A supplier to machine builders needs a six-axis arc welding robot arm that hangs from a gantry. Its customers build cells for long steel frames. They want one arm that bolts under the carriage, plugs in and welds, with no design work of their own. Inside the frames, loose torch cables snag and spatter settles on everything.

The carriage face is about 2,650 mm above the seams. It takes eight M16 bolts, in two rows 340 mm apart at 100 mm pitch, round a cable opening of 160 mm. Servo amplifiers (200 V, three-phase), the welding source and the control stand in separate cabinets. The torch is a bought 400 A unit with a 44 mm spigot and four M5 screws on a 63 mm circle. Its wire tip lies 388 mm from its mounting plane, and its weight counts as payload.

The maker is a machine shop that buys its castings. Only one of its mills can cut over a length of more than 700 mm. It can hob and harden gears, but not grind their teeth.

| Target | Value |
|---|---|
| Yearly volume | 800 |
| Payload | 10 kg, centred up to 120 mm ahead of the tool face and 80 mm off its axis |
| Reach to wrist centre | 1,636 mm |
| Swing about the vertical | at least ±150° |
| Speed, three main axes | at least 210°/s each |
| Speed, three wrist axes | at least 380°/s each, also together |
| Access | wrist and the 400 mm behind its centre, torch cable included, pass an opening of 210 × 150 mm |
| Wire on the seam | within ±0.5 mm |
| Welding current | 350 A at 60% duty |
| Mass under the carriage | at most 380 kg |
| Protection | IP54 |
| Works cost, without feeder and torch | at most €18,000 |

## Design

**What the brief loads**

The payload's centre can lie √(195² + 80²) = 211 mm from the wrist centre, as the tool face is 75 mm ahead of it. So 98 N puts 21 N m on the wrist bend. With the arm level it adds 111 N m at the elbow and 174 N m at the shoulder, before the arm's own weight.

**Hanging it low enough, and stiffly**

1. *A column under the carriage.* The shoulder is 450 mm from the robot's foot. Bolted straight to the carriage, it would be 2,200 mm above the seam, but the stretched arm with torch measures only 1,561 + 75 + 16 + 388 = 2,040 mm, with a 16 mm adapter for the torch. A column 825 mm long brings the shoulder to about 1,370 mm. With the torch upright, the wrist then reaches about 1.35 m sideways.

2. *A welded box, 300 × 320 mm, of 15 mm S355.* The shoulder's peak of 1,500 N m tilts its end by 0.025 mrad (ML/EI, I = 216 × 10⁶ mm⁴, window ignored), or 0.05 mm sideways at the wire, 1.8 m below. A 150 mm square tube with the same wall would give 0.4 mm, most of the seam's allowance. The cables come down inside and leave by a window. The column's flange also closes the robot's base.

**Links and main joints**

3. *Lengths.* 75 + 640 + √(195² + 900²) = 1,636 mm. The lower arm stands on one side of the turret. It is a hollow A356 casting with walls of 8 to 10 mm. Taken as a Ø110 tube with 8 mm walls at its waist, core holes ignored, it sees 25 MPa at 1,500 N m; fatigue at those holes has to be worked out. Solid, it would waste the mass allowance.

4. *J1 must be hollow and cheap.* Motor and welding leads pass through its middle, in a 69 mm liner, so the motor lies beside them. A hollow cycloidal reducer would do, but costs more than gears. I use a hobbed spur pair (23/137) and a bought lapped hypoid set (3/58), 115.2:1 in all. At an estimated 70% efficiency, still to be tested, 4.8 N m gives 387 N m against the 380 N m rating. A crossed roller bearing carries the arm. The 1,500 N m loads it with 2M/d = 20 kN on its 150 mm pitch, against 76.8 kN static.

5. *J2 and J3 carry gravity, so they get bought cycloidal reducers.* Their own bearings carry the joints. J2 has 8 N m × 121 = 968 N m before losses, for a rating of 750. J3 has 3.2 × 108 = 346 N m, but its reducer is rated at 245.

6. *Stops that bend.* J1 meets a steel tongue, J2 and J3 soft steel pins, all padded. At full speed they bend and are renewed, which limits the force on the castings. The J2 pin folds at about 57 kN, or more if its steel yields above its nominal 355 MPa. Its socket is in the turret, which is therefore ductile iron and not A356.

**A wrist that fits the opening**

7. *One-sided wrist.* A fork with like arms on both sides would be 2 × 114 = 228 mm wide, too much for 210. Carried on one side, the wrist leaves its middle open, and the torch cable arches through it into a hollow flange.

8. *J5 and J6 motors lie flat in the forearm.* Behind the elbow they would need shafts through J4's 54 mm passage, which the torch cable and the wrist's cables already need. Each drives a spur pair and a hypoid pinion; the two ring gears are concentric. J5 has 73.1:1 and is rated 26 N m, against up to 24 from the payload, with what J6 passes back. J6 adds a bevel pair and has 46.4:1.

9. *J4* has a 20/96 spur pair and a 3/39 hypoid set, 62.4:1, rated 55 N m.

10. *Shims instead of ground teeth.* The lapped sets are adjusted with shims behind pinion and ring, between 0.3 and 0.7 mm thick. The hobbed spur pairs keep 0.14 to 0.22 mm of backlash to cover centre tolerances and hardening.

**Current, gas and signals**

11. 350 A at 60% heats like 350 × √0.6 = 271 A. Nine 10 mm² leads share it as far as the feeder, at 3 A/mm², and eight in the torch cable, at 3.4 A/mm². Through J1 the nine run without jackets in a greased sleeve, so each twists by itself; the motor leads have a second sleeve. Posts in the base lengthen the twisting stretch. The J2 motor takes 13.3 A and gets 2.5 mm² cores.

12. The wire feeder sits behind the elbow in line with J4, so the torch cable runs straight into the forearm. A 40 mm conduit follows the arm outside.

**Making 800 a year**

- *Housings, links and motor covers:* sand cast A356-T6, the turret in ductile iron. The hollow arm needs a core that a steel die couldn't release, and at this volume patterns cost far less than dies. Faces carry machining stock, walls have draft.
- *Lower arm:* both reducer seats are cut in one set-up on the large mill.
- *Column, brackets, connector plate, J1 stop:* laser or flame cut plate.
- *Wrist motor plate and cover:* milled from 6061 bar.
- *Retainers, caps, seal carriers:* turned. Seal tracks are hardened and ground.
- *Spur gears, except J4's wheel, which comes with its bought hypoid pinion:* 16MnCr5, hobbed, case hardened, ground only in the bore.
- *Bought:* motors with brakes and encoders, reducers, lapped gear sets, bearings, seals, feeder, torch.

**Assembly and service**

1. Build ring gear, cable tube and J1 bearing into the base. Add seal ring and stop, then screw the turret on through the open foot.
2. Fit the J1 motor from the foot, then the gear cover with its preset pinion.
3. Screw both reducers to the lower arm, the arm to the turret, then add the J2 motor.
4. Build elbow and forearm as one unit, screw it to the J3 reducer, and add the J3 motor.
5. Build the wrist as a closed gearbox with its motors; four screws hold it to the forearm.
6. Lay the harness, close the clamps, fit feeder and connector plate, grease, and close the covers.
7. Bolt the arm under the column with four M16, then add the torch.

Gear rooms have plugged ports to fill and drain grease. Motor pinions slide on over a key, so no press force reaches an encoder.

**Check against the brief**

- *Volume, 800:* the processes suit it; capacity has to be worked out, above all on the one large mill.
- *Payload:* to be tested at wrist, elbow and shoulder. With the centre 80 mm to one side, J5 holds 98 N × 195 mm = 19 N m, and up to 98 N × 80 mm / 1.6 = 5 N m more that the J6 drive passes back. That makes 24 of its 26 N m, before the wrist's own weight. J3 is estimated to hold 236 of its 245 N m, and J2 about 680 of its 750. All three margins are under a tenth, so they have to be worked out again from weighed parts before release.
- *Carriage and torch:* met as drawn, with eight M16 holes in rows 340 mm apart at 100 mm pitch, a 160 mm opening, and a 44 mm bore with four M5 on 63 mm.
- *Reach:* met, 1,636 mm.
- *Swing:* met, ±170° against ±150°.
- *Main axes:* met, 240°/s at the slowest against 210. J1 needs 4,990 of its motor's 5,000 rpm at 260°/s.
- *Wrist axes:* met, 430°/s at the slowest against 380. Bending J5 also turns the J6 drive; with both at 380°/s the J6 motor runs at 4,771 of 6,000 rpm. J5 and J6 can't both run at their own top speeds (450 and 720°/s).
- *Access:* met for the hard parts, 186 × 122 mm in 210 × 150. To be tested for the torch cable, whose arch brings the height to about 133 mm and shifts as the wrist moves.
- *Wire on the seam:* not met yet. When J1 reverses at full reach, its spur backlash gives 0.22 mm at the wrist and 0.02 mm of hypoid play another 0.44 mm. A seam taught from one side and welded from the other is then 0.66 mm off, so the control must make up J1's measured play at each reversal; the buyer has to be asked whether it can. The maker measures it on every arm, with the J1 brake on and a dial gauge at the wrist. The brake has play too, and 1° of it at the motor would add 0.25 mm, so what the J1 encoder shows the motor to turn is taken off. The maker supplies the rest as an angle to be set in the control. What remains, with the other joints' play, is to be tested; until it is shown to lie within ±0.5 mm, the arm isn't released.
- *Welding current:* conductors sized; heating to be tested.
- *Mass:* met, an estimated 333 of 380 kg.
- *IP54:* to be tested. Motor covers only stop spatter; the motors are sealed themselves.
- *Cost:* not shown to keep within €18,000; the arm must be costed before release. The geared J1, J4, J5 and J6, the sand castings and the unground teeth serve it.

Trade-offs, and what they leave open:

- At some J1 angles an arm that overruns J2 meets the gear cover, the J1 stop or a plug before its pin has fully bent, so the control must slow it there. As an overrun can mean that the control has failed, this limit must be safety-rated and work apart from the motion program; the speed it allows has to be worked out.
- A full-speed crash of J2 puts about 6.1 kN m or more on the J1 bearing. That is 2M/d = 81 kN, above its 76.8 kN static rating. This stays open: the pin must fold at a lower force, or the bearing be larger. Any such crash also means checking this bearing afterwards, and those of the J2 reducer, which take the pin's 57 kN.
- The torch cable and the conduit flex hard, and are wear parts; tests must show how often to change them.
- The J1 motor goes in through the foot, so changing it that way means unbolting the arm. At 102 mm over its sockets it should also pass the hatch's 164 × 111 mm opening, turned end-on; that is to be tried with the cables in place.
- The arm is hung and taken down from below. A cradle for a lift table must come with it and carry it whenever the four M16 are loose; its shape and strength have to be worked out.

Four needs are still missed: the wire isn't yet shown to keep within ±0.5 mm of the seam, a J2 crash overloads the J1 bearing, and the safe speed limit and the cradle aren't in the model that follows. All four hold up the arm's release, and so do the costing and the load margins above.

design.py (build123d, millimetres) builds the pieces and their assembly, and ends with product, the parts list, where each made piece names the folder of its shop programs. Its other words: bodies: what moves as one, the first standing still; joins: how the copies of a body hold; joints: a tree, each at 0 in the pose drawn; couples: gears, screws, belts and cables; cables: drawn only; order: each copy with the way it comes from, and how far; show: about six seconds of the product at work; stands: false if it is held, hung or bolted down; mounted: what a wall, door or bench holds; yearly: how many are made in a year; spec: the ratings, loads, sizes and flows of such a product; drives: what moves each axis; tools: tool points with their payload; harnesses: wires and cables with their ends, holds and runs, cut to length; tolerances: datums, sizes and fits that matter, by piece. Part 1 of 6:

FILE: design.py
"""Six-axis arc welding robot, 10 kg at 1,636 mm, hung from the column of a gantry.

Each link is drawn in its own frame, as on an upright robot: x forward, z away from the foot, the lower arm on the -y side.
A size called "out" is measured from the middle plane toward that side.
"""
import math
from functools import cache
from typing import NamedTuple

from build123d import *


# ---------------------------------------------------------------- kinds of sizes
PITCH = {3: 0.5, 4: 0.7, 5: 0.8, 6: 1, 8: 1.25, 10: 1.5, 12: 1.75, 16: 2, 28: 1}  # ISO 261: coarse, and fine for M28
CLEAR = {3: 3.4, 4: 4.5, 5: 5.5, 6: 6.6, 8: 9, 10: 11, 12: 13.5, 16: 18}  # ISO 273
HEAD = {3: 5.5, 4: 7, 5: 8.5, 6: 10, 8: 13, 10: 16, 12: 18}  # ISO 4762
KEY_AF = {3: 2.5, 4: 3, 5: 4, 6: 5, 8: 6, 10: 8, 12: 10}
SINK = {3: 6, 4: 8, 5: 10, 6: 11, 8: 15, 10: 18, 12: 20, 16: 34}
KEYS = {8: (2, 1.0), 9: (3, 1.4), 10: (3, 1.4), 14: (5, 2.3), 22: (6, 2.8), 32: (10, 3.3)}  # DIN 6885: width, depth in the hub
LEAD_IN, PLAY, STOCK, DRAFT, SHIM = 0.5, 0.04, 3, 1.5, 0.5
PLATE_EDGE, CUT_EDGE = 0.5, 0.3  # ISO 13715: how far the open edges of the column's plates, and the cut edges of the housings and the feeder bracket, are broken
FLANK_PLAY = 0.02  # of the lapped sets; the fitter sets it with the shim behind each ring, 0.35 to 0.65 thick in steps of 0.01
LIGHT_FIT, JOURNAL_FIT, SEAT_FIT, PRESS = 0.01, 0.02, 0.04, 0.08  # ISO 286 interference: ball bearings and pins, cones and cups of taper bearings, tubes and plugs
CORD, GROOVE_WIDTH, GROOVE_DEPTH, SEAL_GAP = 2, 2.7, 1.5, 0.2  # ISO 3601
RAMP_LENGTH, RAMP_ANGLE = 2, 20  # ISO 3601, DIN 3760: an O-ring's way into its bore, and a lip's way onto its track
WAYS = {"+X": (0, 90, 0), "-X": (0, -90, 0), "+Y": (-90, 0, 0), "-Y": (90, 0, 0), "+Z": (0, 0, 0), "-Z": (180, 0, 0)}
ON_FLOOR = (Align.CENTER, Align.CENTER, Align.MIN)
FLIP = Rot(180, 0, 0)


def facing(way, x=0, y=0, z=0):
    """A place on a face that looks along way."""
    return Pos(x, y, z) * Rot(*WAYS[way])


def side(out, x=0, z=0):
    """A place that looks toward the lower arm's side."""
    return facing("-Y", x, -out, z)


def up(height):
    return Pos(0, 0, height)


def polar(radius, angle):
    return radius * math.cos(math.radians(angle)), radius * math.sin(math.radians(angle))


def spots(place, points):
    return [place * Pos(p[0], p[1]) for p in points]


def bolt_circle(place, d, count, start=0):
    return spots(place, [polar(d / 2, start + 360 * k / count) for k in range(count)])


def corners(x0, y0, x1, y1, radius=0):
    return [(x0, y0, radius), (x1, y0, radius), (x1, y1, radius), (x0, y1, radius)]


def square(width, radius=0):
    return corners(-width / 2, -width / 2, width / 2, width / 2, radius)


def octagon(across, radius):
    return [(*polar(across / 2 / math.cos(math.pi / 8), 22.5 + 45 * k), radius) for k in range(8)]


def groove(d, z):
    """Four points of a turned profile: an O-ring groove from z upward in a pilot for the bore d."""
    return [(d - SEAL_GAP, z), (d - 2 * GROOVE_DEPTH, z), (d - 2 * GROOVE_DEPTH, z + GROOVE_WIDTH), (d - SEAL_GAP, z + GROOVE_WIDTH)]


def lip_ramp(d, z, length=RAMP_LENGTH):
    """Two points of a turned profile: the cone from the end z of a seal track up to its diameter d."""
    return [(round(d - 2 * abs(length) * math.tan(math.radians(RAMP_ANGLE)), 1), z), (d, z + length)]


class Holes(NamedTuple):
    """Like holes, each going down from its place. sink: diameter and height of a counterbore above the place; point: the drill's cone, in diameters."""
    places: list
    d: float
    depth: float
    kind: str = "drilled"
    blind: bool = False
    sink: tuple = ()
    point: float = 0.18

    @property
    def drill(self):
        return {"drilled": self.d, "reamed": round(self.d - 0.2, 1)}.get(self.kind) or self.d - PITCH[self.d]

    @property
    def drill_depth(self):
        return self.depth + (2 * PITCH[self.d] if self.kind == "tapped" else 1)


class Bore(NamedTuple):
    """A round seat going down from its place, opened from a cored hole. It is finished to size if it has a lead-in, or is fine."""
    place: Location
    d: float
    depth: float
    cored: float = 0
    lead_in: float = 0
    fine: bool = False


class Ramp(NamedTuple):
    """The slim cone at the mouth of a bore that an O-ring enters."""
    place: Location
    d: float


class Land(NamedTuple):
    """A round face at its place, cleared of the stock above it. With a spigot, inner is the spigot's diameter."""
    place: Location
    inner: float
    outer: float
    stock: float
    spigot: float = 0


class Flat(NamedTuple):
    """An oblong face or pocket floor at its place, cleared of the stock above it."""
    place: Location
    x0: float
    y0: float
    x1: float
    y1: float
    stock: float
    radius: float = 11


class BackFace(NamedTuple):
    """A seat that looks away from its place's z axis, and is faced through the bore in its middle."""
    place: Location
    d: float
    stock: float


class Hood(NamedTuple):
    """A cast cover: rim and crown outlines, depth, edge radius, wall, and screws (x, y, the way their flute opens).
    nose: where the crown begins to fall, by how many degrees, and where the cover ends open."""
    rim: list
    crown: list
    depth: float
    edge: float
    wall: float
    screws: list
    screw: int
    nose: tuple = ()


class Gear(NamedTuple):
    """backlash comes off each tooth. A pair's sum covers the bands on its centres and the quench, as the flanks are hobbed and not ground"""
    module: float
    teeth: int
    width: float
    bore: float
    backlash: float
    hub: tuple = ()


class Hypoid(NamedTuple):
    """A lapped set: teeth of pinion and ring, the offset (negative for a left hand), the pinion's diameter and axial pitch, the working depth, and the ring's toothed radii."""
    starts: int
    teeth: int
    offset: float
    d: float
    pitch: float
    depth: float
    radii: tuple

    @property
    def rise(self):
        """From the tips of the ring's teeth to the pinion's axis."""
        return self.d / 2 - self.depth

    def half_tooth(self, radius):
        """Half the thickness of the pinion's tooth, in pitches."""
        return 0.13 + (self.d / 2 - radius) * math.tan(math.radians(20)) / self.pitch


class Motor(NamedTuple):
    frame: float
    length: float
    flange: float
    pilot: float
    circle: float
    screw: int
    shaft: float
    reach: float
    seat: float
    sockets: str
    power_extra: float = 0  # by which its power socket is wider than its encoder socket

    @property
    def tip(self):
        """From the flange to the end of the shaft."""
        return self.reach - END_GAP


class Reducer(NamedTuple):
    carrier: float
    case: float
    flange: float
    length: float
    flange_from: float
    flange_to: float
    case_circle: float
    case_screw: int
    carrier_circle: float
    carrier_screw: int
    motor: Motor

    @property
    def neck(self):
        """The bore that the case's O-ring seals; it is smaller than the pilot, so that the ring passes the grease outlet untouched."""
        return self.case - 6

    @property
    def input_end(self):
        """From the carrier's face to the head of the screw that draws the input gear onto the motor's shoulder."""
        return INPUT_FROM + self.motor.seat + INPUT_GRIP


def clearance(places, size, depth, sunk=0):
    return Holes(places, CLEAR[size], depth, sink=(SINK[size], sunk) if sunk else ())


def tapped(places, size, depth, blind=True, sink=()):
    return Holes(places, size, depth, "tapped", blind, sink)


def reamed(places, d, depth, blind=True):
    return Holes(places, d, depth, "reamed", blind)


def grease_way(place, length, blind=False):
    """A drilling into a gear room, tapped at its mouth for a flush plug."""
    return [Holes([place], FLUSH_PLUG - PITCH[FLUSH_PLUG], length, blind=blind, point=0.3), tapped([place], FLUSH_PLUG, PLUG_SUNK + FLUSH_PLUG + 2, False)]


def zero_marks(*places):
    """Holes for the pins of a mastering gauge. A joint has one in each link, and they lie in line at its zero"""
    return Holes(places, 3, 3, blind=True, point=0.3)


def carrier_pin(unit):
    """Where the pin that clocks a reducer's carrier stands on its face"""
    return Pos(CARRIER_PIN_INSET - unit.carrier / 2, 0)


def case_seat(axis, pad, unit):
    """The pilot and the sealed neck that take a reducer's case"""
    step, cored = pad * up(CASE_STEP) * FLIP, unit.neck - 2 * STOCK - 2
    return {f"{axis} pilot": Bore(pad * FLIP, unit.case + PLAY, CASE_STEP, cored, LEAD_IN),
            f"{axis} seal bore": Bore(step, unit.neck + PLAY, CASE_NOSE + 1.5 - CASE_STEP, cored, fine=True), f"{axis} O-ring lead-in": Ramp(step, unit.neck + PLAY)}


def stop_socket(place, depth, wall):
    """The fitted socket of a stop pin, and the hole through which a bent one is driven out"""
    return {"stop face": Land(place, 0, STOP_SHANK + 2, 8), "stop socket": Bore(place, STOP_SHANK, depth, fine=True), "drift hole": Holes([place * up(-depth)], 10, wall - depth)}


def centres(a, b):
    return a.module * (a.teeth + b.teeth) / 2


# ---------------------------------------------------------------- axes
MOUNT_HEIGHT = 1822.5  # of the foot above the work, which the wire touches
SHOULDER_X, SHOULDER_Z, LOWER_ARM, ELBOW_OFFSET, FOREARM, FLANGE_X = 75, 450, 640, 195, 900, 75
POSE = {"J1": -35.5, "J2": 19, "J3": -25, "J4": 0, "J5": -84, "J6": 0}
# J3 counts from the lower arm, and J5 and J6 have the travel that the torch cable inside allows.
LIMITS = {"J1": (-170, 170), "J2": (-90, 145), "J3": (-205, 80), "J4": (-190, 190), "J5": (-140, 140), "J6": (-270, 270)}
BASE = up(MOUNT_HEIGHT) * Rot(0, 180, 0)
TURRET = BASE * Rot(0, 0, POSE["J1"])
ARM = TURRET * Pos(SHOULDER_X, 0, SHOULDER_Z) * Rot(0, POSE["J2"], 0)
ELBOW = ARM * up(LOWER_ARM) * Rot(0, POSE["J3"], 0)
FORE = ELBOW * up(ELBOW_OFFSET) * Rot(POSE["J4"], 0, 0)
WRIST = FORE * Pos(FOREARM, 0, 0)
HAND = WRIST * Rot(0, POSE["J5"], 0)
TOOL = HAND * Rot(POSE["J6"], 0, 0) * facing("+X")

# ---------------------------------------------------------------- motors, reducers, gears and bearings
J1_MOTOR = Motor(90, 170, 10, 80, 100, 6, 14, 43, 23, "side")
J2_MOTOR = Motor(130, 200, 12, 110, 145, 8, 22, 55, 25, "front", 10)  # with an M23 power socket
J3_MOTOR = Motor(90, 155, 10, 80, 100, 6, 14, 55, 20, "front")
J4_MOTOR = Motor(60, 95, 7, 50, 70, 5, 9, 25, 12, "side")
WRIST_MOTOR = Motor(40, 134, 5, 30, 46, 4, 8, 27, 12, "rear")
MOTOR_PILOT_HEIGHT, BRAKE_FROM, ENCODER_FROM, SOCKET, SOCKET_STAND, REAR_SOCKET = 2.5, 0.56, 0.8, (20, 15, 12), 10, 4
J2_REDUCER = Reducer(130, 146, 176, 70, 38, 54, 161, 8, 86, 10, J2_MOTOR)
J3_REDUCER = Reducer(94, 113, 133, 62, 35, 47, 123, 5, 62, 8, J3_MOTOR)
CASE_SCREWS, CARRIER_SCREWS, RING_PINS, CRANKS = 16, 9, 40, 3
CARRIER_PIN, CARRIER_PIN_INSET, CARRIER_WASHER, REDUCER_OUTLET = (8, 20, 10), 9, (8.4, 16, 1.6), 8  # the outlet counts from the case's flange
CASE_PILOT, CASE_STEP, CASE_GROOVE, CASE_NOSE = 5, 13, 16, 21  # from the case's flange: the ends of its pilot and of the outlet's ring room, its O-ring, its end
SHAFT_PLAY, END_GAP = 0.01, 0.5  # ISO 286 H6/g6: a gear slides onto its motor's keyed shaft, which ends short of the hub, so that the end screw clamps it to the shoulder
INPUT_FROM, INPUT_GRIP, CENTRING = 2, 40, 0.02  # an input gear hangs on its motor alone, so both pilots round it have little play
J1_PINION, J1_WHEEL = Gear(1.25, 23, 23, 14, 0.08), Gear(1.25, 137, 20, 32, 0.14, (42, 4 - SHIM))
J4_PINION, J4_WHEEL = Gear(1, 20, 12, 9, 0.07), Gear(1, 96, 10, 0, 0.09)
WRIST_PINION, WRIST_WHEEL = Gear(0.6, 25, 12, 8, 0.06), Gear(0.6, 53, 10, 10, 0.08, (17, 14))
J1_OFFSET, J4_OFFSET, J5_OFFSET, J6_OFFSET = 45, 26, 26, 16
J1_HYPOID, J4_HYPOID = Hypoid(3, 58, -J1_OFFSET, 32, 6.2, 3, (64, 84)), Hypoid(3, 39, -J4_OFFSET, 22, 8.8, 3, (60, 75))
J5_HYPOID, J6_HYPOID = Hypoid(2, 69, -J5_OFFSET, 12, 2.85, 1.5, (35.5, 44)), Hypoid(3, 41, J6_OFFSET, 10.6, 3.5, 1.1, (21, 30))  # leads of 10 and 19 degrees: both drive back
J6_BEVEL, BEVEL_MODULE = (25, 40), 2
J2_RATIO, J3_RATIO = 121, 108
J1_BEARING, J4_BEARING, WRIST_BEARING = (90, 210, 25), (90, 130, 16), (70, 86, 8)  # crossed rollers: bore, outside, width
J1_TAPER, J4_TAPER = (30, 55, 17, 19), (17, 40, 13.25, 14)  # ISO 355 taper rollers: bore, outside, width, rollers
J1_NEEDLES, J1_WHEEL_FIT = (38, 48, 30), 0.03  # ISO 1206 needle rollers that run on the pinion's shank; the wheel's interference
J1_SNAP_RING, SNAP_GROOVE, SNAP_GAP = (44.6, 49.2, 1.5), 1.6, 6  # BR 48 as it lies in its groove: bore, outside, width; it keeps the needle bearing against its shoulder
J1_NUT_THREAD, J4_NUT_THREAD, WRIST_NUT_THREAD = (205, 216), (151, 160), (2, 8)
SHAFT_BEARING, TRANSFER_BEARING = (10, 26, 8), (12, 28, 8)  # ISO 15 angular contact: 7000A, 7001A
J1_SEAL, J1_TUBE_SEAL, J4_SEAL, J4_TUBE_SEAL = (140, 170, 12), (80, 100, 10), (105, 120, 7), (60, 80, 8)
WRIST_SEAL, FLANGE_SEAL = (76, 84, 4.5), (55, 63, 5)  # the first is moulded to order
J1_NECK, J4_NECK = 130, 100  # carry the hardened rings on which the main seals run
PLUG, PLUG_SEAT, FLUSH_PLUG, PLUG_SUNK = 10, 16, 8, 3  # grease plugs with a head, and without
# The J2 and J3 stops: a rib of the arm meets a sleeved pin of soft steel a degree past the limit. At full speed the pin bends over its socket, and is renewed.
STOP_SHANK, STOP_HEAD, STOP_SLEEVE = 30, 22, (21.5, 30, 20)  # the sleeve: bore, outside, length
HOOD_FOOT, BLANKING_PLUG = 10, 10

# ---------------------------------------------------------------- column
COLUMN_FLANGE, FLANGE_THICK, TOP_THICK, COLUMN_WAY = 380, 40, 25, 160  # top flange and cable way
COLUMN_WIDTH, COLUMN_DEPTH, COLUMN_HEIGHT, COLUMN_PLATE, WEB_X = 300, 320, 760, 15, 138
FLANGE_OUTLINE, TOP_OUTLINE = square(COLUMN_FLANGE, 12), square(COLUMN_FLANGE + 20, 12)
COLUMN_WINDOW = corners(-75, 55, 75, 157, 10)
WEB_OUTLINE = corners(COLUMN_PLATE - COLUMN_DEPTH / 2, 0, COLUMN_DEPTH / 2 - COLUMN_PLATE, COLUMN_HEIGHT)
CHEEK_OUTLINE = corners(-COLUMN_WIDTH / 2, 0, COLUMN_WIDTH / 2, COLUMN_HEIGHT)
LUG_OUTLINE, LUG_EYE, LUG_PLACE = [(0, -25, 0), (58, -25, 8), (58, 25, 8), (0, 25, 0)], (33, 0, 18), facing("-Y", -WEB_X, 95, -625) * Rot(0, 0, 180)
FOOT_BOLTS, CARRIAGE_BOLTS = square(304), [(x, y) for x in (-170, 170) for y in (-150, -50, 50, 150)]
CARRIAGE_HOLES = clearance(spots(up(TOP_THICK), CARRIAGE_BOLTS), 16, TOP_THICK)
COLUMN_HOLDERS = [(-45, 400), (0, 400)]
WEB_THREADS = tapped(spots(up(COLUMN_PLATE), COLUMN_HOLDERS), 8, COLUMN_PLATE, False)
FLANGE_PLATE, FLANGE_ISLAND = 45, 190  # the raw plate, which stays in the middle; the flange is the lid of the base
FOOT_PINS, FOOT_PIN = [(-60, -155), (100, 155)], (12, 30, 18)  # diameter, length, depth in the flange
FLANGE_CLAMPING_HOLES = Holes(spots(up(FLANGE_PLATE - FLANGE_THICK), square(150)), BLANKING_PLUG, FLANGE_PLATE)  # hold it on the mill, and are plugged
FLANGE_CUTS = {**{f"robot face {k + 1}": Flat(Rot(0, 0, 90 * k), FLANGE_ISLAND / 2, -240, 240, 240, FLANGE_PLATE - FLANGE_THICK, 40) for k in range(4)},
               "foot threads": tapped(spots(up(0), FOOT_BOLTS), 16, 28), "foot pin holes": reamed(spots(up(0), FOOT_PINS), FOOT_PIN[0] - JOURNAL_FIT, FOOT_PIN[2])}

# ---------------------------------------------------------------- base and J1
FOOT, FOOT_THICK, BASE_WALL, BOX_TOP, DRUM, DRUM_TOP = 346, 26, 11, 196, 234, 275
FOOT_WASHER = (17, 30, 3)  # ISO 7089
BOX_OUTLINE, BOX_ROOM = corners(-140, -139, 172, 136, 42), corners(-127, -112, 152, 125, 32)
HATCH_X, PANEL_X, GEAR_FACE, J1_MOTOR_SEAT = 165, -212, 130, 114
DUCT_OUTLINE = [(PANEL_X - STOCK, 32, 0), (-100, 32, 0), (-100, 262, 0), (-135, 222, 40), (PANEL_X - STOCK, 170, 0)]
DUCT_WIDTH, PANEL_WINDOW, HATCH_WINDOW = 208, corners(50, -84, 152, 84, 12), corners(45, -82, 156, 82, 12)
DUCT_ROOM = [(-196, 140, 0), (-118, 140, 0), (-118, 208, 6), (-142, 198, 20), (-196, 168, 6)]
J1_FLOOR, J1_FLOOR_TOP, J1_CHAMBER, J1_FLOOR_BORE, J1_BEARING_Z = 160, 176, 172, 130, 243
J1_PINION_Z, J1_MOTOR_ANGLE = 200, -72
J1_INPUT = side(0, J1_OFFSET, J1_PINION_Z)
J1_MOTOR_AT = Pos(*polar(centres(J1_PINION, J1_WHEEL), J1_MOTOR_ANGLE))
J1_MOTOR_PLACE = J1_INPUT * J1_MOTOR_AT * up(J1_MOTOR_SEAT)
COVER_RADIUS, LOBE_RADIUS, LOBE_AT, COVER_TOP, COVER_ROOM, COVER_BOSS_TOP, COVER_CORE = 116, 42, 122, 178, 168, 213, 42
J1_WHEEL_OUT, J1_TAPER_OUT = 134, (175, 190)  # the backs of the two outer rings
J1_NEEDLES_OUT, J1_NEEDLE_BOSS, COVER_GRIP = 88, (68, 85), 38  # the boss: diameter and inner end
J1_SNAP_SEAT = J1_INPUT * up(J1_NEEDLES_OUT + J1_NEEDLES[2] + SNAP_GROOVE)
J1_PINION_WAY, J1_PINION_WAY_DEPTH = 44, 90  # cored, so that its boss freezes with the walls round it
COVER_PAD = [(-117, 10 - J1_PINION_Z, 0), (117, 10 - J1_PINION_Z, 0), (117, 117, COVER_RADIUS), (-117, 117, COVER_RADIUS)]
COVER_SCREWS = [*(polar(104, J1_MOTOR_ANGLE + a) for a in (48, 100, 153, 210, 260, 312)), polar(151, J1_MOTOR_ANGLE)]
COVER_DOWELS = [polar(104, J1_MOTOR_ANGLE + a) for a in (66, 280)]
J1_OUTER_SCREWS, J1_INNER_SCREWS, J1_RING_SCREWS, J1_CARRIER_SCREWS = (187, 12, 15), (112, 12), (221, 8, 22.5), (146, 6)
J1_GEAR_SCREWS, J1_PIN_AT, J1_PIN = (J1_INNER_SCREWS[0], 3, 15), Rot(0, 0, 75) * Pos(J1_INNER_SCREWS[0] / 2, 0), (6, 40, 32)  # hold and clock ring gear and bearing before the turret comes
HATCH = Hood(corners(-76, -104, 76, 104, 20), corners(-70, -98, 70, 98, 26), 46, 18, 5, [(x, y, 90 if y > 0 else -90) for x in (-44, 44) for y in (-95, 95)], 6)
HATCH_PLACE = facing("+X", HATCH_X, 0, 114)
PANEL, PANEL_THICK = facing("-X", PANEL_X, 0, 101), 4
PANEL_OUTLINE, PANEL_SCREWS = corners(-66, -100, 66, 100, 8), [(x, y) for x in (-59, 59) for y in (-70, 0, 70)]
ROBOT_SOCKET_AT, WELD_SOCKET_AT, BATTERY_AT, BOARD_AT = (6, -55), (22, 2), (0, 59), (-25, 2)
ROBOT_SOCKET_SCREWS, WELD_SOCKET_SCREWS, BATTERY_SCREWS = corners(-41.5, -16, 41.5, 16), square(40), [(-41, 0), (41, 0)]
ROBOT_SOCKET_CUT, WELD_SOCKET_CUT, BATTERY_CUT = (66, 36), 42, (68, 36)  # the robot socket: EN 175301-801, size 10B
BOARD, BOARD_SCREWS, BOARD_STAND = (44, 68, 1.6), [(-17, -29), (-17, 29), (13, -29), (13, 29)], 6
BASE_HOLDERS = [facing("-Z", -88, y, J1_FLOOR + 1) for y in (-32, 32)]
EARTH_PLACE, EARTH_WASHER = side(GEAR_FACE, -88, 58), (6.4, 11, 1.4)
PLATE_BONDS, BASE_BOND, BOND_WASHER = [(-44, -48), (44, -28)], facing("-Z", -94, 0, J1_FLOOR), (5.3, 10, 1.2)  # bare earth points for socket, plate and base
# The J1 stop: a lug of the turret meets a padded steel tongue 1 degree past the limit. At full speed the tongue bends, and is renewed
J1_STOP_Z, J1_STOP_THICK, J1_STOP_GRIP, J1_STOP_SCREWS, J1_STOP_PAD = 289, 25, 12, [(138, -48), (138, 48)], (18, 22, 3)
TONGUE_TIP, TONGUE_ROOT = (103, 5), (158, 13)
J1_STOP_HALF = [(*TONGUE_TIP, 1.5), (*TONGUE_ROOT, 7), (TONGUE_ROOT[0], 30, 7), (120, 30, 14), (120, 66, 14), (160, 66, 20), (184, 40, 20)]
J1_STOP_OUTLINE = [*J1_STOP_HALF, *((x, -y, radius) for x, y, radius in J1_STOP_HALF[::-1])]
J1_STOP_CUTS = {"screw holes": clearance(spots(up(J1_STOP_GRIP), J1_STOP_SCREWS), 12, J1_STOP_GRIP, J1_STOP_THICK - J1_STOP_GRIP)}
TONGUE_SLANT = math.degrees(math.atan2(TONGUE_ROOT[1] - TONGUE_TIP[1], TONGUE_ROOT[0] - TONGUE_TIP[0]))
J1_STOP_PADS = [Pos(TONGUE_TIP[0], s * TONGUE_TIP[1], J1_STOP_Z + J1_STOP_THICK / 2) * Rot(0, 0, s * TONGUE_SLANT) * facing(way, 11) for s, way in ((1, "+Y"), (-1, "-Y"))]
BASE_CUTS = {
    "foot face": Flat(facing("-Z"), -190, -190, 190, 190, STOCK + 1, 40),
    "foot bolt holes": clearance(spots(facing("-Z"), FOOT_BOLTS), 16, FOOT_THICK),
    "foot pin holes": reamed([p * FLIP for p in spots(up(0), FOOT_PINS)], FOOT_PIN[0], FOOT_PIN[1] - FOOT_PIN[2] + 1),
    "drum face": Land(up(DRUM_TOP), 196, 239, 45),
    **{f"stop seat {k + 1}": Land(place, 0, 44, STOCK + 1) for k, place in enumerate(spots(up(J1_STOP_Z), J1_STOP_SCREWS))},
    "bearing seat": Bore(up(DRUM_TOP), J1_BEARING[1] + PLAY, DRUM_TOP - J1_BEARING_Z, J1_CHAMBER, fine=True),
    "bearing lead-in": Ramp(up(DRUM_TOP), J1_BEARING[1] + PLAY),
    "seal carrier bore": Bore(up(J1_FLOOR_TOP + 1), J1_FLOOR_BORE, J1_FLOOR_TOP - J1_FLOOR + 2, J1_FLOOR_BORE - 2 * STOCK, fine=True),
    "bearing threads": tapped(bolt_circle(up(J1_BEARING_Z), *J1_OUTER_SCREWS), 8, 21),
    "seal ring threads": tapped(bolt_circle(up(DRUM_TOP), *J1_RING_SCREWS), 5, 11),
    "stop threads": tapped(spots(up(J1_STOP_Z), J1_STOP_SCREWS), 12, 31),
    "seal carrier seat": Land(facing("-Z", z=J1_FLOOR), 118, 164, STOCK + 1),
    "O-ring lead-in": Ramp(facing("-Z", z=J1_FLOOR), J1_FLOOR_BORE),
    "seal carrier threads": tapped(bolt_circle(facing("-Z", z=J1_FLOOR), *J1_CARRIER_SCREWS), 5, 10),
    "holder threads": tapped(BASE_HOLDERS, 8, 8.5, sink=(18, 6)),
    "bonding thread": tapped([BASE_BOND], 5, 10, sink=(34, 6)),
    "gear cover face": Flat(side(GEAR_FACE), -150, FOOT_THICK + 6, 185, 330, 10),
    "pinion way": Bore(J1_INPUT * up(GEAR_FACE), J1_PINION_WAY, J1_PINION_WAY_DEPTH, J1_PINION_WAY - 2 * STOCK),
    "needle seat": Bore(J1_INPUT * up(GEAR_FACE), J1_NEEDLES[1] - SEAT_FIT, GEAR_FACE - J1_NEEDLES_OUT, J1_PINION_WAY, LEAD_IN),
    "snap ring groove": BackFace(J1_SNAP_SEAT, J1_SNAP_RING[1], SNAP_GROOVE),
    "motor pilot": Bore(J1_INPUT * J1_MOTOR_AT * up(GEAR_FACE), J1_MOTOR.pilot + PLAY, 24, 0, LEAD_IN),
    "motor seat": BackFace(J1_MOTOR_PLACE, 121, 8),
    "motor threads": tapped(bolt_circle(J1_MOTOR_PLACE * up(GEAR_FACE - J1_MOTOR_SEAT), J1_MOTOR.circle, 4, 45), J1_MOTOR.screw, GEAR_FACE - J1_MOTOR_SEAT, False),
    "gear cover threads": tapped([*spots(J1_INPUT * up(GEAR_FACE), COVER_SCREWS[:-1]), EARTH_PLACE], 6, 13.5),
    "lobe thread": tapped(spots(J1_INPUT * up(GEAR_FACE), COVER_SCREWS[-1:]), 6, GEAR_FACE - J1_MOTOR_SEAT, False),
    "grease passage": Holes([side(GEAR_FACE, 0, BOX_TOP)], 10, 26),  # from the spur gears to the ring gear
    "gear cover dowels": reamed(spots(J1_INPUT * up(GEAR_FACE), COVER_DOWELS), 6, 10),
    "hatch face": Flat(HATCH_PLACE, -96, -145, 82, 145, 9),
    "hatch threads": tapped(spots(HATCH_PLACE, HATCH.screws), HATCH.screw, 28),
    "panel face": Flat(PANEL, -82, -116, 78, 116, STOCK + 1),
    "panel threads": tapped(spots(PANEL, PANEL_SCREWS), 5, 10),
}
J1_DRAIN, KEY_PLUG = facing("+Y", 0, DRUM / 2 + 2, 232), (12, 10)  # across the ring gear from the grease passage
KEY_HOLES = tapped([facing("+Y", p.position.X, 136, p.position.Z) for p in BASE_CUTS["motor threads"].places], KEY_PLUG[0], 14, False)  # in line with the motor's screws
BASE_DRILLINGS = [*grease_way(J1_DRAIN, 35), KEY_HOLES, zero_marks(facing("+Y", 0, DRUM / 2 + 0.5, 264))]
GEAR_COVER_CUTS = {
    "joint face": Flat(up(GEAR_FACE) * FLIP, -135, -135, 135, 182, STOCK + 1, 40),
    "inner bearing seat": Bore(up(J1_TAPER_OUT[0] - J1_TAPER[2] + 1) * FLIP, J1_TAPER[1] - SEAT_FIT, J1_TAPER[2] - 1, 38, LEAD_IN),
    "shaft way": Bore(up(J1_TAPER_OUT[0]) * FLIP, 49, J1_TAPER_OUT[1] - J1_TAPER_OUT[0] + 1, 38),
    "dowel holes": reamed([p * FLIP for p in spots(up(GEAR_FACE), COVER_DOWELS)], 6, 11),
    "screw holes": clearance(spots(up(GEAR_FACE + COVER_GRIP), COVER_SCREWS), 6, COVER_GRIP, COVER_TOP + 1 - GEAR_FACE - COVER_GRIP),
    "grease ports": tapped(spots(up(COVER_TOP - 1.5), [polar(106, -77), polar(74, 80)]), PLUG, 9, False, (PLUG_SEAT, 3)),
    "boss face": Land(up(COVER_BOSS_TOP), 36, 86, STOCK + 1),
    "outer bearing seat": Bore(up(COVER_BOSS_TOP), J1_TAPER[1] - SEAT_FIT, COVER_BOSS_TOP - J1_TAPER_OUT[1], 38, LEAD_IN),
}
J1_CAP = [(49, -5), (J1_TAPER[1] + SEAT_FIT, -5, LEAD_IN), (J1_TAPER[1] + SEAT_FIT, 0), (58, 0), (58, 23, -20), (0, 23), (0, 8), (49, 8)]
J1_SEAL_RING_BORE, J1_SEAL_DRAIN = 160, facing("+Y", 0, DRUM / 2, 6)  # the lowest drain of a hanging robot
J1_SEAL_RING = [(196, -6.5), (J1_BEARING[1] - SEAL_GAP, -6.5, LEAD_IN), *groove(J1_BEARING[1], -4.5), (J1_BEARING[1] - SEAL_GAP, 0), (DRUM - 2, 0), (DRUM - 2, 12.5, LEAD_IN),
                (J1_SEAL[1], 12.5, LEAD_IN), (J1_SEAL[1], 0), (J1_SEAL_RING_BORE, 0), (J1_SEAL_RING_BORE, -4), (196, -4)]
J1_SEAL_RING_CUTS = {"screw holes": Holes(bolt_circle(up(7), *J1_RING_SCREWS), CLEAR[5], 7, sink=(9, 5.5))}
J1_SEAL_RING_DRILLINGS = [Holes([facing("-Z", 0, 93, -4)], 6, 9, blind=True, point=0.3), *grease_way(J1_SEAL_DRAIN, 26, True)]
J1_WEAR_RING = [(J1_NECK, 0, 0.3), (J1_SEAL[0], 0, 1.5), (J1_SEAL[0], 21, 0.3), (J1_NECK, 21, LEAD_IN)]  # DIN 3760 seal track
J1_SEAL_CARRIER = [(84, -8), (160, -8, LEAD_IN), (160, 0), (J1_FLOOR_BORE - SEAL_GAP, 0), *groove(J1_FLOOR_BORE, 5), (J1_FLOOR_BORE - SEAL_GAP, 12, 1), (J1_TUBE_SEAL[1], 12, LEAD_IN), (J1_TUBE_SEAL[1], 1), (84, 1)]
J1_SEAL_CARRIER_CUTS = {"screw holes": clearance(bolt_circle(up(-4) * FLIP, *J1_CARRIER_SCREWS), 5, 4, 4)}
J1_PASSAGE, J1_TUBE_Z, J1_TUBE_RING = 74, 154, 78
J1_TUBE = [(J1_PASSAGE, 0, 1), *lip_ramp(J1_TUBE_SEAL[0], 0, 4), (J1_TUBE_SEAL[0], 74), (J1_TUBE_SEAL[0] + PRESS, 76), (J1_TUBE_SEAL[0] + PRESS, 96), (88, 96),
           (88, 102 - GROOVE_DEPTH), (J1_TUBE_RING, 102 - GROOVE_DEPTH), (J1_TUBE_RING, 101.7), (J1_PASSAGE, 101.7, LEAD_IN)]
J1_LINER = [(J1_PASSAGE - 5, -6, 3), (79, -6, 1), (79, 0), (J1_PASSAGE + PRESS, 0), (J1_PASSAGE + PRESS, 96, 1), (J1_PASSAGE - 5, 96, 1)]  # keeps the bundles off the steel
# The grommet closes the passage, and holds the two bundles apart; their greased sleeves turn in its lips
GROMMET_Z, GROMMET_THICK, GROMMET_SQUEEZE, GROMMET_HOLES = 312, 12, 1, [(6, -15, 18), (6, 15, 21)]
HOLDER_POST = (13, 50, 8)  # across flats, length, stud: it lengthens the stretch that twists
POST_THREAD = tapped([up(HOLDER_POST[1])], 8, 14)
J1_TIPS = J1_PINION_Z + J1_HYPOID.rise
J1_RING_GEAR = [(128, J1_TIPS), (168, J1_TIPS), (168, 240), (140, 240), (140, J1_BEARING_Z - SHIM), (90 - PLAY, J1_BEARING_Z - SHIM), (90 - PLAY, 250, LEAD_IN), (80, 250), (80, 228), (128, 228)]
J1_RING_GEAR_CUTS = [clearance(bolt_circle(up(J1_BEARING_Z), *J1_INNER_SCREWS), 8, 15), clearance(bolt_circle(up(J1_BEARING_Z), *J1_GEAR_SCREWS), 5, 15), reamed([J1_PIN_AT * up(J1_BEARING_Z)], J1_PIN[0], J1_PIN[2] - J1_BEARING[2])]
J1_RING_SHIM = (90.4, 140, clearance(bolt_circle(up(SHIM), *J1_INNER_SCREWS), 8, SHIM), clearance([*bolt_circle(up(SHIM), *J1_GEAR_SCREWS), J1_PIN_AT * up(SHIM)], 6, SHIM))
J1_RACE_CUTS = {"screw holes": clearance(bolt_circle(up(J1_BEARING[2]), *J1_INNER_SCREWS), 8, J1_BEARING[2]), "gear threads": tapped([p * FLIP for p in bolt_circle(up(0), *J1_GEAR_SCREWS)], 5, 17),
                "pin hole": reamed([J1_PIN_AT * up(J1_BEARING[2])], J1_PIN[0], J1_BEARING[2], False)}

# ---------------------------------------------------------------- turret and J2
TURRET_SPIGOT, TURRET_DISC = (137, 252, 300), [(0, 285), (200, 285), (200, 314), (170, 326), (0, 326)]
TURRET_CORE = (J1_PASSAGE - 10, 200, 330)
TURRET_OUTLINE = [(-80, 321, 24), (180, 321, 24), (180, 556, 102), (-80, 556, 112)]
TURRET_FACE, TURRET_BOSS, J2_MOTOR_SEAT, J2_CARRIER_SEAT, SHELF_TOP = 64, 70, 38, 66, 336
TURRET_POCKET = [(-95, 341, 0), (34, 341, 8), (40, 369, 10), (160, 369, 16), (160, 536, 74), (-4, 536, 50), (-24, 425, 16), (-95, 425, 0)]
SHELF_OUTLINE = [(-172, 323, 3), (-94, 320, 8), (-78, 308, 0), (-48, 308, 0), (-48, SHELF_TOP + 4, 8), (-172, SHELF_TOP + 4, 3)]
LEDGE_OUTLINE, LEDGE_FACE = [(74, 327, 4), (144, 327, 6), (144, 364, 6), (128, 364, 10), (112, 357, 10), (74, 357, 4)], 80
J2_AXIS = side(0, SHOULDER_X, SHOULDER_Z)
ZERO_PAD, REAR_PAD = J2_AXIS * Rot(0, 0, -37) * Pos(100, 0), J2_AXIS * Rot(0, 0, -151) * Pos(110, 0)
J2_MOTOR_PLACE = J2_AXIS * up(J2_MOTOR_SEAT) * Rot(0, 0, 180)
J2_HOOD = Hood([(-153, -104, 110), (103, -104, 100), (103, 120, 24), (-153, 120, 24)], [(-108, -88, 76), (90, -88, 70), (90, 108, 40), (-108, 108, 40)],
               195, 30, 4.5, [(68, 110, 90), (20, -93, -78), (-126, -50, -148), (0, 110, 90)], 6)
J2_HOOD_PLACE = facing("+Y", SHOULDER_X, -STOCK, SHOULDER_Z)
J2_STOP_OUT, J2_STOP_SUNK, J2_STOP_HEIGHT = TURRET_FACE - 2, 42, 40
J2_STOP_PLACE = J2_AXIS * Pos(*polar(107, -100), J2_STOP_OUT)
J2_STOP_PIN = [(0, -J2_STOP_SUNK), (STOP_SHANK + SEAT_FIT, -J2_STOP_SUNK, 1), *((d, J2_STOP_HEIGHT - STOP_SLEEVE[2]) for d in (STOP_SHANK + SEAT_FIT, STOP_HEAD)), (STOP_HEAD, J2_STOP_HEIGHT, 1), (0, J2_STOP_HEIGHT)]
EYE_PLACE = Pos(SHOULDER_X, -44, 552)
TURRET_HOLDERS = [Pos(-140, y, SHELF_TOP) for y in (22, -28)]
TURRET_SHOULDER, J1_STOP_LUG, J1_STOP_LUG_WIDTH = 290, corners(-118, 292, -88, 328, 2), 16
TURRET_CUTS = {
    "spigot face": Land(facing("-Z", z=256), 60, 144, 5),
    "bearing spigot": Land(facing("-Z", z=J1_BEARING_Z + J1_BEARING[2]), J1_BEARING[0] - PLAY, 144, 12, 12),
    "wear ring seat": Land(facing("-Z", z=TURRET_SHOULDER), J1_NECK + PRESS, 208, 22, 22),
    "cable passage": Bore(facing("-Z", z=256), J1_PASSAGE, 88, 62, 1),
    "J1 threads": tapped(bolt_circle(facing("-Z", z=J1_BEARING_Z + J1_BEARING[2]), *J1_INNER_SCREWS), 8, 17),
    "J1 pin hole": reamed([J1_PIN_AT * facing("-Z", z=J1_BEARING_Z + J1_BEARING[2])], J1_PIN[0], J1_PIN[1] - J1_PIN[2] + 0.5),
    "boss face": Land(J2_AXIS * up(TURRET_BOSS), 110, 186, STOCK + 1),
    "reducer pilot": Bore(J2_AXIS * up(TURRET_BOSS + STOCK), J2_REDUCER.carrier + CENTRING, TURRET_BOSS + STOCK - J2_CARRIER_SEAT),
    "shaft way": Bore(J2_AXIS * up(J2_CARRIER_SEAT), 44, 33),
    "reducer pin hole": reamed([J2_AXIS * up(J2_CARRIER_SEAT) * carrier_pin(J2_REDUCER)], CARRIER_PIN[0], CARRIER_PIN[2]),
    **stop_socket(J2_STOP_PLACE, J2_STOP_SUNK, J2_STOP_OUT - STOCK),
    "ledge slot": Flat(side(LEDGE_FACE - 10), 82, 338, 128, 349, 12, 5.4),
    "equipment thread": tapped([side(TURRET_FACE - 1, 157, 352)], 5, 10, sink=(8, 3)),
    "cover face": Flat(J2_HOOD_PLACE, -170, -120, 120, 109, STOCK + 1),
    "cover face by the disc": Flat(J2_HOOD_PLACE, -120, 80, 120, 122, STOCK + 1),
    "cover threads": tapped(spots(J2_HOOD_PLACE, J2_HOOD.screws), J2_HOOD.screw, 12),
    "reducer screw holes": clearance([p * FLIP for p in bolt_circle(J2_AXIS * up(52), J2_REDUCER.carrier_circle, CARRIER_SCREWS)], J2_REDUCER.carrier_screw, 14, 11),
    "motor seat": Land(J2_AXIS * up(J2_MOTOR_SEAT) * FLIP, 0, 168, J2_MOTOR_SEAT - STOCK),
    "motor pilot": Bore(J2_AXIS * up(J2_MOTOR_SEAT) * FLIP, J2_MOTOR.pilot + CENTRING, 3, 40, LEAD_IN),
    "motor threads": tapped(bolt_circle(J2_AXIS * up(J2_MOTOR_SEAT) * FLIP, J2_MOTOR.circle, 4, 45), J2_MOTOR.screw, 15),
    "holder threads": tapped(TURRET_HOLDERS, 8, 14, False, (24, 5)),
    "eye bolt thread": tapped([EYE_PLACE], 10, 19, sink=(28, 5)),
}
J2_INLET, J2_MARK = J2_AXIS * facing("+X", 104, -13.8, 47), Rot(0, 0, -37)  # grease goes through the reducer and leaves by the arm
TURRET_DRILLINGS = [*grease_way(J2_INLET, 92), zero_marks(facing("+Y", 0, 100.5, 302), J2_AXIS * J2_MARK * Pos(100, 0, TURRET_FACE + 5.5))]
J2_HOOD_NOTCH = Flat(up(58) * FLIP, -175, -135, -28, -28, 58)
J2_HOOD_LEAN = math.degrees(math.atan2(J2_HOOD.rim[1][0] - J2_HOOD.crown[1][0], J2_HOOD.depth + STOCK))  # of the front wall
J2_HOOD_PORT = Holes([Pos(J2_HOOD.rim[1][0], 64, -STOCK) * Rot(0, -J2_HOOD_LEAN, 0) * facing("+X", z=30)], BLANKING_PLUG, J2_HOOD.wall)

# ---------------------------------------------------------------- lower arm
# Rows: height above J2, front edge, rear edge, how far out the crown stands, how far it leans to the rear.
ARM_ROWS = [(0, 91, -91, 228, 0), (40, 77, -93, 236, 8), (85, 47, -96, 242, 16), (165, 14, -106, 248, 22), (255, -4, -118, 247, 24),
            (345, -12, -122, 240, 24), (435, -2, -115, 227, 22), (510, 17, -102, 212, 18), (570, 45, -87, 199, 12), (610, 65, -77, 190, 5), (640, 70, -70, 182, 0)]
ARM_INNER, ARM_PARTING, ARM_WALL, ARM_SECTIONS = 122, 133, 10, 44
J2_PAD, J3_PAD = side(120), side(109, z=LOWER_ARM)
ARM_PORTS, ARM_PORT, ARM_RECESS = [(-66, 337), (-44, 505)], 56, 56
ARM_STOPS = [(0, 94, 117, -162, -52.5, 90), (LOWER_ARM, 78, 98, 71, 126, 88)]  # height, radii and angles of the ribs that the buffers meet, and how far out they strike
ARM_STOP_TIP, ARM_STOP_SLOPE = 82, 0.7  # beyond that, their ends fall back by so many degrees a millimetre
HUB_HOLDER = side(226, 4, 0) * Rot(0, 0, 116)
GATE_PAD = facing("-X", -123, -ARM_PARTING, 335)
ARM_STUDS = [(-46, 170), (-55, 220), (-63, 398), (-58, 440)]
ARM_BRACKETS = [side(251, -58, 208) * Rot(0, 0, 186), side(217, -58, 522) * Rot(0, 0, 176)]
BRACKET_SCREWS, BRACKET_THICK, BRACKET_CLAMP, BRACKET_HOLDER = [(0, -11), (0, 11)], 6, 40, 104
BRACKET_OUTLINE = [(-10, -20, 5), (66, -20, 10), (117, -11, 8), (117, 11, 8), (66, 20, 10), (-10, 20, 5)]
CLAMP, CLAMP_SCREWS = (46, 44, 32), [(-17, 0), (17, 0)]

ARM_CUTS = {
    "J2 face": Land(J2_PAD * FLIP, 132, 180, STOCK + 1),
    "J3 face": Land(J3_PAD * FLIP, 96, 142, STOCK + 1),
    **case_seat("J2", J2_PAD, J2_REDUCER),
    **case_seat("J3", J3_PAD, J3_REDUCER),
    **{f"core port {k + 1}": Bore(side(ARM_INNER - 3, *p) * FLIP, ARM_PORT, 9, ARM_PORT - 8) for k, p in enumerate(ARM_PORTS)},
    "J2 threads": tapped(bolt_circle(J2_PAD * FLIP, J2_REDUCER.case_circle, CASE_SCREWS), J2_REDUCER.case_screw, 21),
    "J3 threads": tapped(bolt_circle(J3_PAD * FLIP, J3_REDUCER.case_circle, CASE_SCREWS), J3_REDUCER.case_screw, 14.5),
    "equipment threads": tapped([side(ARM_INNER - 8, *p) * FLIP for p in ARM_STUDS], 6, 10, sink=(28, 4)),
    "gate pad": Flat(GATE_PAD * facing("+Y", y=-14), -55, -26, 55, 0, 28),
    "elbow recess": Land(side(175, z=LOWER_ARM), 0, ARM_RECESS, 18),
    "groove of the recess": Land(side(173, z=LOWER_ARM), 30, ARM_RECESS, 2),
    **{f"bracket pad {k + 1}": Flat(p, -16, -27, 16, 27, 6) for k, p in enumerate(ARM_BRACKETS)},
    "holder thread": tapped([HUB_HOLDER], 8, 12, False, (18, 6)),
    "bracket threads": tapped([s for p in ARM_BRACKETS for s in spots(p, BRACKET_SCREWS)], 6, 12),
}
J2_OUTLET, J3_OUTLET = (pad * Rot(0, 0, 360 * between / CASE_SCREWS) * facing("+X", unit.flange / 2 + PLUG_SUNK, 0, REDUCER_OUTLET)
                        for pad, unit, between in ((J2_PAD, J2_REDUCER, -3.5), (J3_PAD, J3_REDUCER, 3.5)))
ARM_DRILLINGS = [tapped([J2_OUTLET, J3_OUTLET], FLUSH_PLUG, 19, False), zero_marks(J2_PAD * J2_MARK * facing("+X", 89, 0, 4), J3_PAD * facing("-X", -67, 12, 4))]
BRACKET_CUTS = {"clamp threads": tapped(spots(Pos(BRACKET_CLAMP, 0, BRACKET_THICK), CLAMP_SCREWS), 5, BRACKET_THICK, False),
                "holder thread": tapped([Pos(BRACKET_HOLDER, 0, BRACKET_THICK)], 8, BRACKET_THICK, False)}

# ---------------------------------------------------------------- elbow, J3 and J4
ELBOW_REAR, ELBOW_FRONT, LUG_FACE, J3_CARRIER_SEAT, J3_MOTOR_SEAT, RIB_FACE, LUG_TOP = 108, 236, 65, 62, 29, 46, 70
BRIDGE_OUTLINE = [(-73, -73, 42), (62, -73, 20), (204, 22, 16), (208, 150, 0), (116, 150, 0), (104, 74, 12), (-73, 74, 42)]
BRIDGE_WINDOW = [(70, -31, 0), (98, -31, 4), (117, -60, 0), (250, 26, 0), (250, 94, 0), (70, 94, 0)]
BRIDGE_POCKET = [(104, -22, 5), (186, 32, 8), (188, 84, 8), (122, 84, 8)]
BRIDGE_LUG = side(LUG_FACE - 2, 123, 50)
J3_PORT, DRUM_RIB = (80, -6), [(186, 116, 62), (124, 175, 99)]  # the ends of the rib: x, z and how far out
DRUM_OUTLINE = [(-62, 62, 0), (0, 60.5, 0), (51, 62, 0), (157, 188, 3), (38, 288, 10), (30, 301, 6), (0, 301.8, 0), (-30, 301, 6), (-42, 284, 8), (-98, 248, 90), (-98, 150, 80), (-62, 116, 24)]
DRUM_NOSE, NOSE_FROM = [(-62, 62, 0), (0, 60.5, 0), (51, 62, 0), (157, 188, 3), (34, 275, 10), (24, 282, 6), (0, 282.8, 0), (-24, 282, 6), (-38, 273, 8), (-84, 241, 76), (-84, 156, 66), (-62, 122, 20)], 204
TOP_PAD, TOP_PAD_SCREWS = up(299), [(128, -18), (186, -18), (128, 18), (186, 18)]
J4_SLANT, J4_PINION_X, J4_FACE, J4_MOTOR_SEAT, J4_BOSS_TOP = 40, 173, 121, 129, 166
J4_AXIS = facing("+X", z=ELBOW_OFFSET)
J4_INPUT = Pos(J4_PINION_X, 0, ELBOW_OFFSET) * Rot(-90 - J4_SLANT, 0, 0) * Pos(0, -J4_OFFSET)
J4_MOTOR_AT = Pos(*polar(centres(J4_PINION, J4_WHEEL), 108))
J4_MOTOR_PLACE = J4_INPUT * J4_MOTOR_AT * up(J4_MOTOR_SEAT) * FLIP
J4_WHEEL_OUT, J4_TAPER_OUT, J4_BEARING_X, J4_CHAMBER, J4_SHOULDER, J4_REAR_BORE = 105, (132, 140), 218, 160, (120, 206), 166
INPUT_OUTLINE = [(-60, -62, 34), (60, -62, 34), (60, 94, 26), (-60, 94, 14)]
INPUT_SCREWS, INPUT_DOWELS = [(-41, -42), (41, -42), (50, 34), (38, 80), (-54, 18)], [(42, 58), (-54, -18)]
J4_RING_SCREWS, J4_RETAINER_SCREWS, J4_COVER_SCREWS = (76, 8), (144, 8, 22.5), (180, 8, 22.5)
J3_MOTOR_PLACE = side(J3_MOTOR_SEAT)
J3_HOOD = Hood([(-70, -69, 40), (84, -69, 12), (84, 52, 12), (59, 69, 12), (-70, 69, 40)], [(-65, -64, 36), (79, -64, 14), (79, 49, 14), (57, 64, 14), (-65, 64, 36)],
               166, 10, 4, [(58, -61, -90), (45, 61, 90), (-52, 52, 135), (-52, -52, -135)], 5)
J3_HOOD_PLACE = facing("+Y", y=-J3_MOTOR_SEAT)
J3_HOOD_NOTCH = Flat(up(56) * FLIP, 62, -30, 100, 48, 56)
J3_STOP_OUT, J3_STOP_SUNK, J3_STOP_HEIGHT = LUG_FACE - 7, 26, 38
J3_STOP_PLACE = side(J3_STOP_OUT, *polar(87, 19))
J3_STOP_PIN = [(0, -J3_STOP_SUNK), (STOP_SHANK + SEAT_FIT, -J3_STOP_SUNK, 1), (STOP_SHANK + SEAT_FIT, 0), (STOP_HEAD + 2, 2), (STOP_HEAD, 5), (STOP_HEAD, J3_STOP_HEIGHT, 1), (0, J3_STOP_HEIGHT)]
ELBOW_CLAMP, ELBOW_HOLDER = facing("+X", 200, -46, 68), facing("+X", 200, -46, 30)
ELBOW_PLUGS = [facing("+X", ELBOW_FRONT, 58, 123), side(LUG_FACE - 2, *J3_PORT)]
FEEDER_BRACKET_SCREWS = [(x, -47) for x in (32, 57, 82)]
ELBOW_CUTS = {
    "reducer pilot": Bore(side(LUG_FACE), J3_REDUCER.carrier, LUG_FACE - J3_CARRIER_SEAT, 0, LEAD_IN),
    "shaft way": Bore(side(J3_CARRIER_SEAT), 30, 38),
    "reducer pin hole": reamed([side(J3_CARRIER_SEAT) * carrier_pin(J3_REDUCER)], CARRIER_PIN[0], CARRIER_PIN[2]),
    "feeder pad": Flat(side(J3_MOTOR_SEAT - 5), -76, LUG_TOP, 103, LUG_TOP + 24, 42),
    **stop_socket(J3_STOP_PLACE, J3_STOP_SUNK, J3_STOP_OUT - J3_MOTOR_SEAT + STOCK),
    "lug thread": tapped([BRIDGE_LUG], 5, 10),
    "equipment threads": tapped(spots(side(95), [(123, 170), (123, 180)]), 4, 6, sink=(7, 9)),
    "J3 grease port": tapped(ELBOW_PLUGS[1:], PLUG, 10, sink=(PLUG_SEAT, 7)),
    "J3 motor face": Flat(J3_HOOD_PLACE, -90, -90, 86, 90, STOCK + 1),
    "J3 motor pilot": Bore(J3_HOOD_PLACE, J3_MOTOR.pilot, 3, 26, LEAD_IN),
    "reducer screw holes": Holes([p * FLIP for p in bolt_circle(side(45), J3_REDUCER.carrier_circle, CARRIER_SCREWS)], CLEAR[J3_REDUCER.carrier_screw], 17, sink=(CARRIER_WASHER[1] + 1, 13)),
    "J3 motor threads": tapped(bolt_circle(J3_HOOD_PLACE, J3_MOTOR.circle, 4, 45), J3_MOTOR.screw, 12),
    "J3 cover threads": tapped(spots(J3_HOOD_PLACE, J3_HOOD.screws), J3_HOOD.screw, 12),
    "front face": Flat(J4_AXIS * up(ELBOW_FRONT), -118, -110, 145, 168, 8),
    "bearing seat": Bore(J4_AXIS * up(ELBOW_FRONT), J4_BEARING[1] + PLAY, ELBOW_FRONT - J4_BEARING_X, 118, LEAD_IN),
    "clamp face": Flat(ELBOW_CLAMP, -26, -30, 56, 30, 42),
    "retainer threads": tapped(bolt_circle(J4_AXIS * up(ELBOW_FRONT), *J4_RETAINER_SCREWS), 5, 11),
    "clamp threads": tapped(spots(ELBOW_CLAMP, CLAMP_SCREWS), 5, 11),
    "holder thread": tapped([ELBOW_HOLDER], 8, 9),
    "J4 grease port": tapped(ELBOW_PLUGS[:1], PLUG, 10),
    "J4 grease way": Holes(ELBOW_PLUGS[:1], 6, 58),
    "rear face": Flat(facing("-X", ELBOW_REAR), 92, -130, 335, 190, 7),
    "rear bore": Bore(J4_AXIS * up(ELBOW_REAR) * FLIP, J4_REAR_BORE, 8, J4_CHAMBER, fine=True),
    "O-ring lead-in": Ramp(J4_AXIS * up(ELBOW_REAR) * FLIP, J4_REAR_BORE),
    "rear cover threads": tapped(bolt_circle(J4_AXIS * up(ELBOW_REAR) * FLIP, *J4_COVER_SCREWS), 5, 12),
    "input face": Flat(J4_INPUT * up(J4_FACE), -82, -82, 82, 104, 8),
    "wheel room": Bore(J4_INPUT * up(J4_FACE), 102, 20),
    "motor pinion room": Bore(J4_INPUT * J4_MOTOR_AT * up(J4_FACE), 28, 25),
    "hypoid pinion way": Bore(J4_INPUT * up(J4_FACE - 20), 26, 38),
    "J4 grease link": Holes([J4_INPUT * Pos(10, (J4_INPUT.inverse() * ELBOW_PLUGS[0]).position.Y, J4_FACE - 20)], 7, 13, blind=True),  # from the grease way to the wheel room
    "input threads": tapped(spots(J4_INPUT * up(J4_FACE), INPUT_SCREWS), 5, 11),
    "input dowels": reamed(spots(J4_INPUT * up(J4_FACE), INPUT_DOWELS), 4, 7),
    "top pad": Flat(TOP_PAD, ELBOW_REAR - 16, -45, ELBOW_FRONT, 45, STOCK),
    "top pad threads": tapped(spots(TOP_PAD, TOP_PAD_SCREWS), 6, 12),
    "feeder threads": tapped(spots(up(LUG_TOP), FEEDER_BRACKET_SCREWS), 8, 16),
}
J3_INLET = Holes([side(27) * Rot(0, 0, -4.3) * Rot(0, -106, 0)], 6, 82)  # from the port on the lug's face to the motor's side of the reducer
ELBOW_DRILLINGS = [J3_INLET, zero_marks(facing("-X", -72.5, -54, 12), TOP_PAD * Pos(198, 0))]
INPUT_CUTS = {
    "joint face": Flat(up(J4_FACE) * FLIP, -75, -110, 75, 78, STOCK + 1, 32),
    "inner bearing seat": Bore(up(J4_FACE) * FLIP, J4_TAPER[1] - SEAT_FIT, J4_TAPER_OUT[0] - J4_FACE, 0, LEAD_IN),
    "shaft way": Bore(up(J4_TAPER_OUT[0]) * FLIP, 35, J4_TAPER_OUT[1] - J4_TAPER_OUT[0] + 1),
    "motor pilot": Bore(J4_MOTOR_AT * up(J4_FACE) * FLIP, J4_MOTOR.pilot + PLAY, J4_MOTOR_SEAT - J4_FACE + 1),
    "dowel holes": reamed([p * FLIP for p in spots(up(J4_FACE), INPUT_DOWELS)], 4, 6),
    "boss face": Land(up(J4_BOSS_TOP), 0, 70, STOCK + 1),
    "motor seat": Flat(J4_MOTOR_AT * up(J4_MOTOR_SEAT), -50, -31, 32, 50, 42, 8.5),
    "outer bearing seat": Bore(up(J4_BOSS_TOP), J4_TAPER[1] - SEAT_FIT, J4_BOSS_TOP - J4_TAPER_OUT[1], 0, LEAD_IN),
    "screw holes": clearance(spots(up(J4_FACE + 7), INPUT_SCREWS), 5, 7, 16),
    "motor threads": tapped(bolt_circle(J4_MOTOR_AT * up(J4_MOTOR_SEAT), J4_MOTOR.circle, 4, 45), J4_MOTOR.screw, J4_MOTOR_SEAT - J4_FACE, False),
}
J4_CAP = [(34, -5), (J4_TAPER[1] + SEAT_FIT, -5, LEAD_IN), (J4_TAPER[1] + SEAT_FIT, 0), (47, 0), (47, 2.5, 1), (0, 2.5), (0, -1), (34, -1)]
J4_RETAINER = [(114, -2), (J4_BEARING[1] - PLAY, -2, LEAD_IN), (J4_BEARING[1] - PLAY, 0), (158, 0), (158, 12, 1), (J4_SEAL[1], 12, LEAD_IN), (J4_SEAL[1], 2.5), (114, 2.5)]
J4_WEAR_RING = [(J4_NECK, 0, 0.3), (J4_SEAL[0], 0, 1), (J4_SEAL[0], 14.5, 0.3), (J4_NECK, 14.5, LEAD_IN)]  # DIN 3760 seal track
J4_RETAINER_CUTS = {"screw holes": clearance(bolt_circle(up(6.5), *J4_RETAINER_SCREWS), 5, 6.5, 5.5)}
J4_REAR_COVER = [(J4_TUBE_SEAL[1], -7, LEAD_IN), (J4_REAR_BORE - SEAL_GAP, -7, LEAD_IN), *groove(J4_REAR_BORE, -5), (J4_REAR_BORE - SEAL_GAP, 0), (192, 0), (192, 6, 1), (64, 6), (64, 2), (J4_TUBE_SEAL[1], 2)]
J4_REAR_COVER_CUTS = {"screw holes": clearance(bolt_circle(up(6), *J4_COVER_SCREWS), 5, 6)}
J4_DRAIN = tapped([Pos(-62, 0, 6)], FLUSH_PLUG, 13, False)
J4_PASSAGE, J4_TUBE_X, J4_TUBE_RING, SPIGOT_END = 54, 99, 57, 223
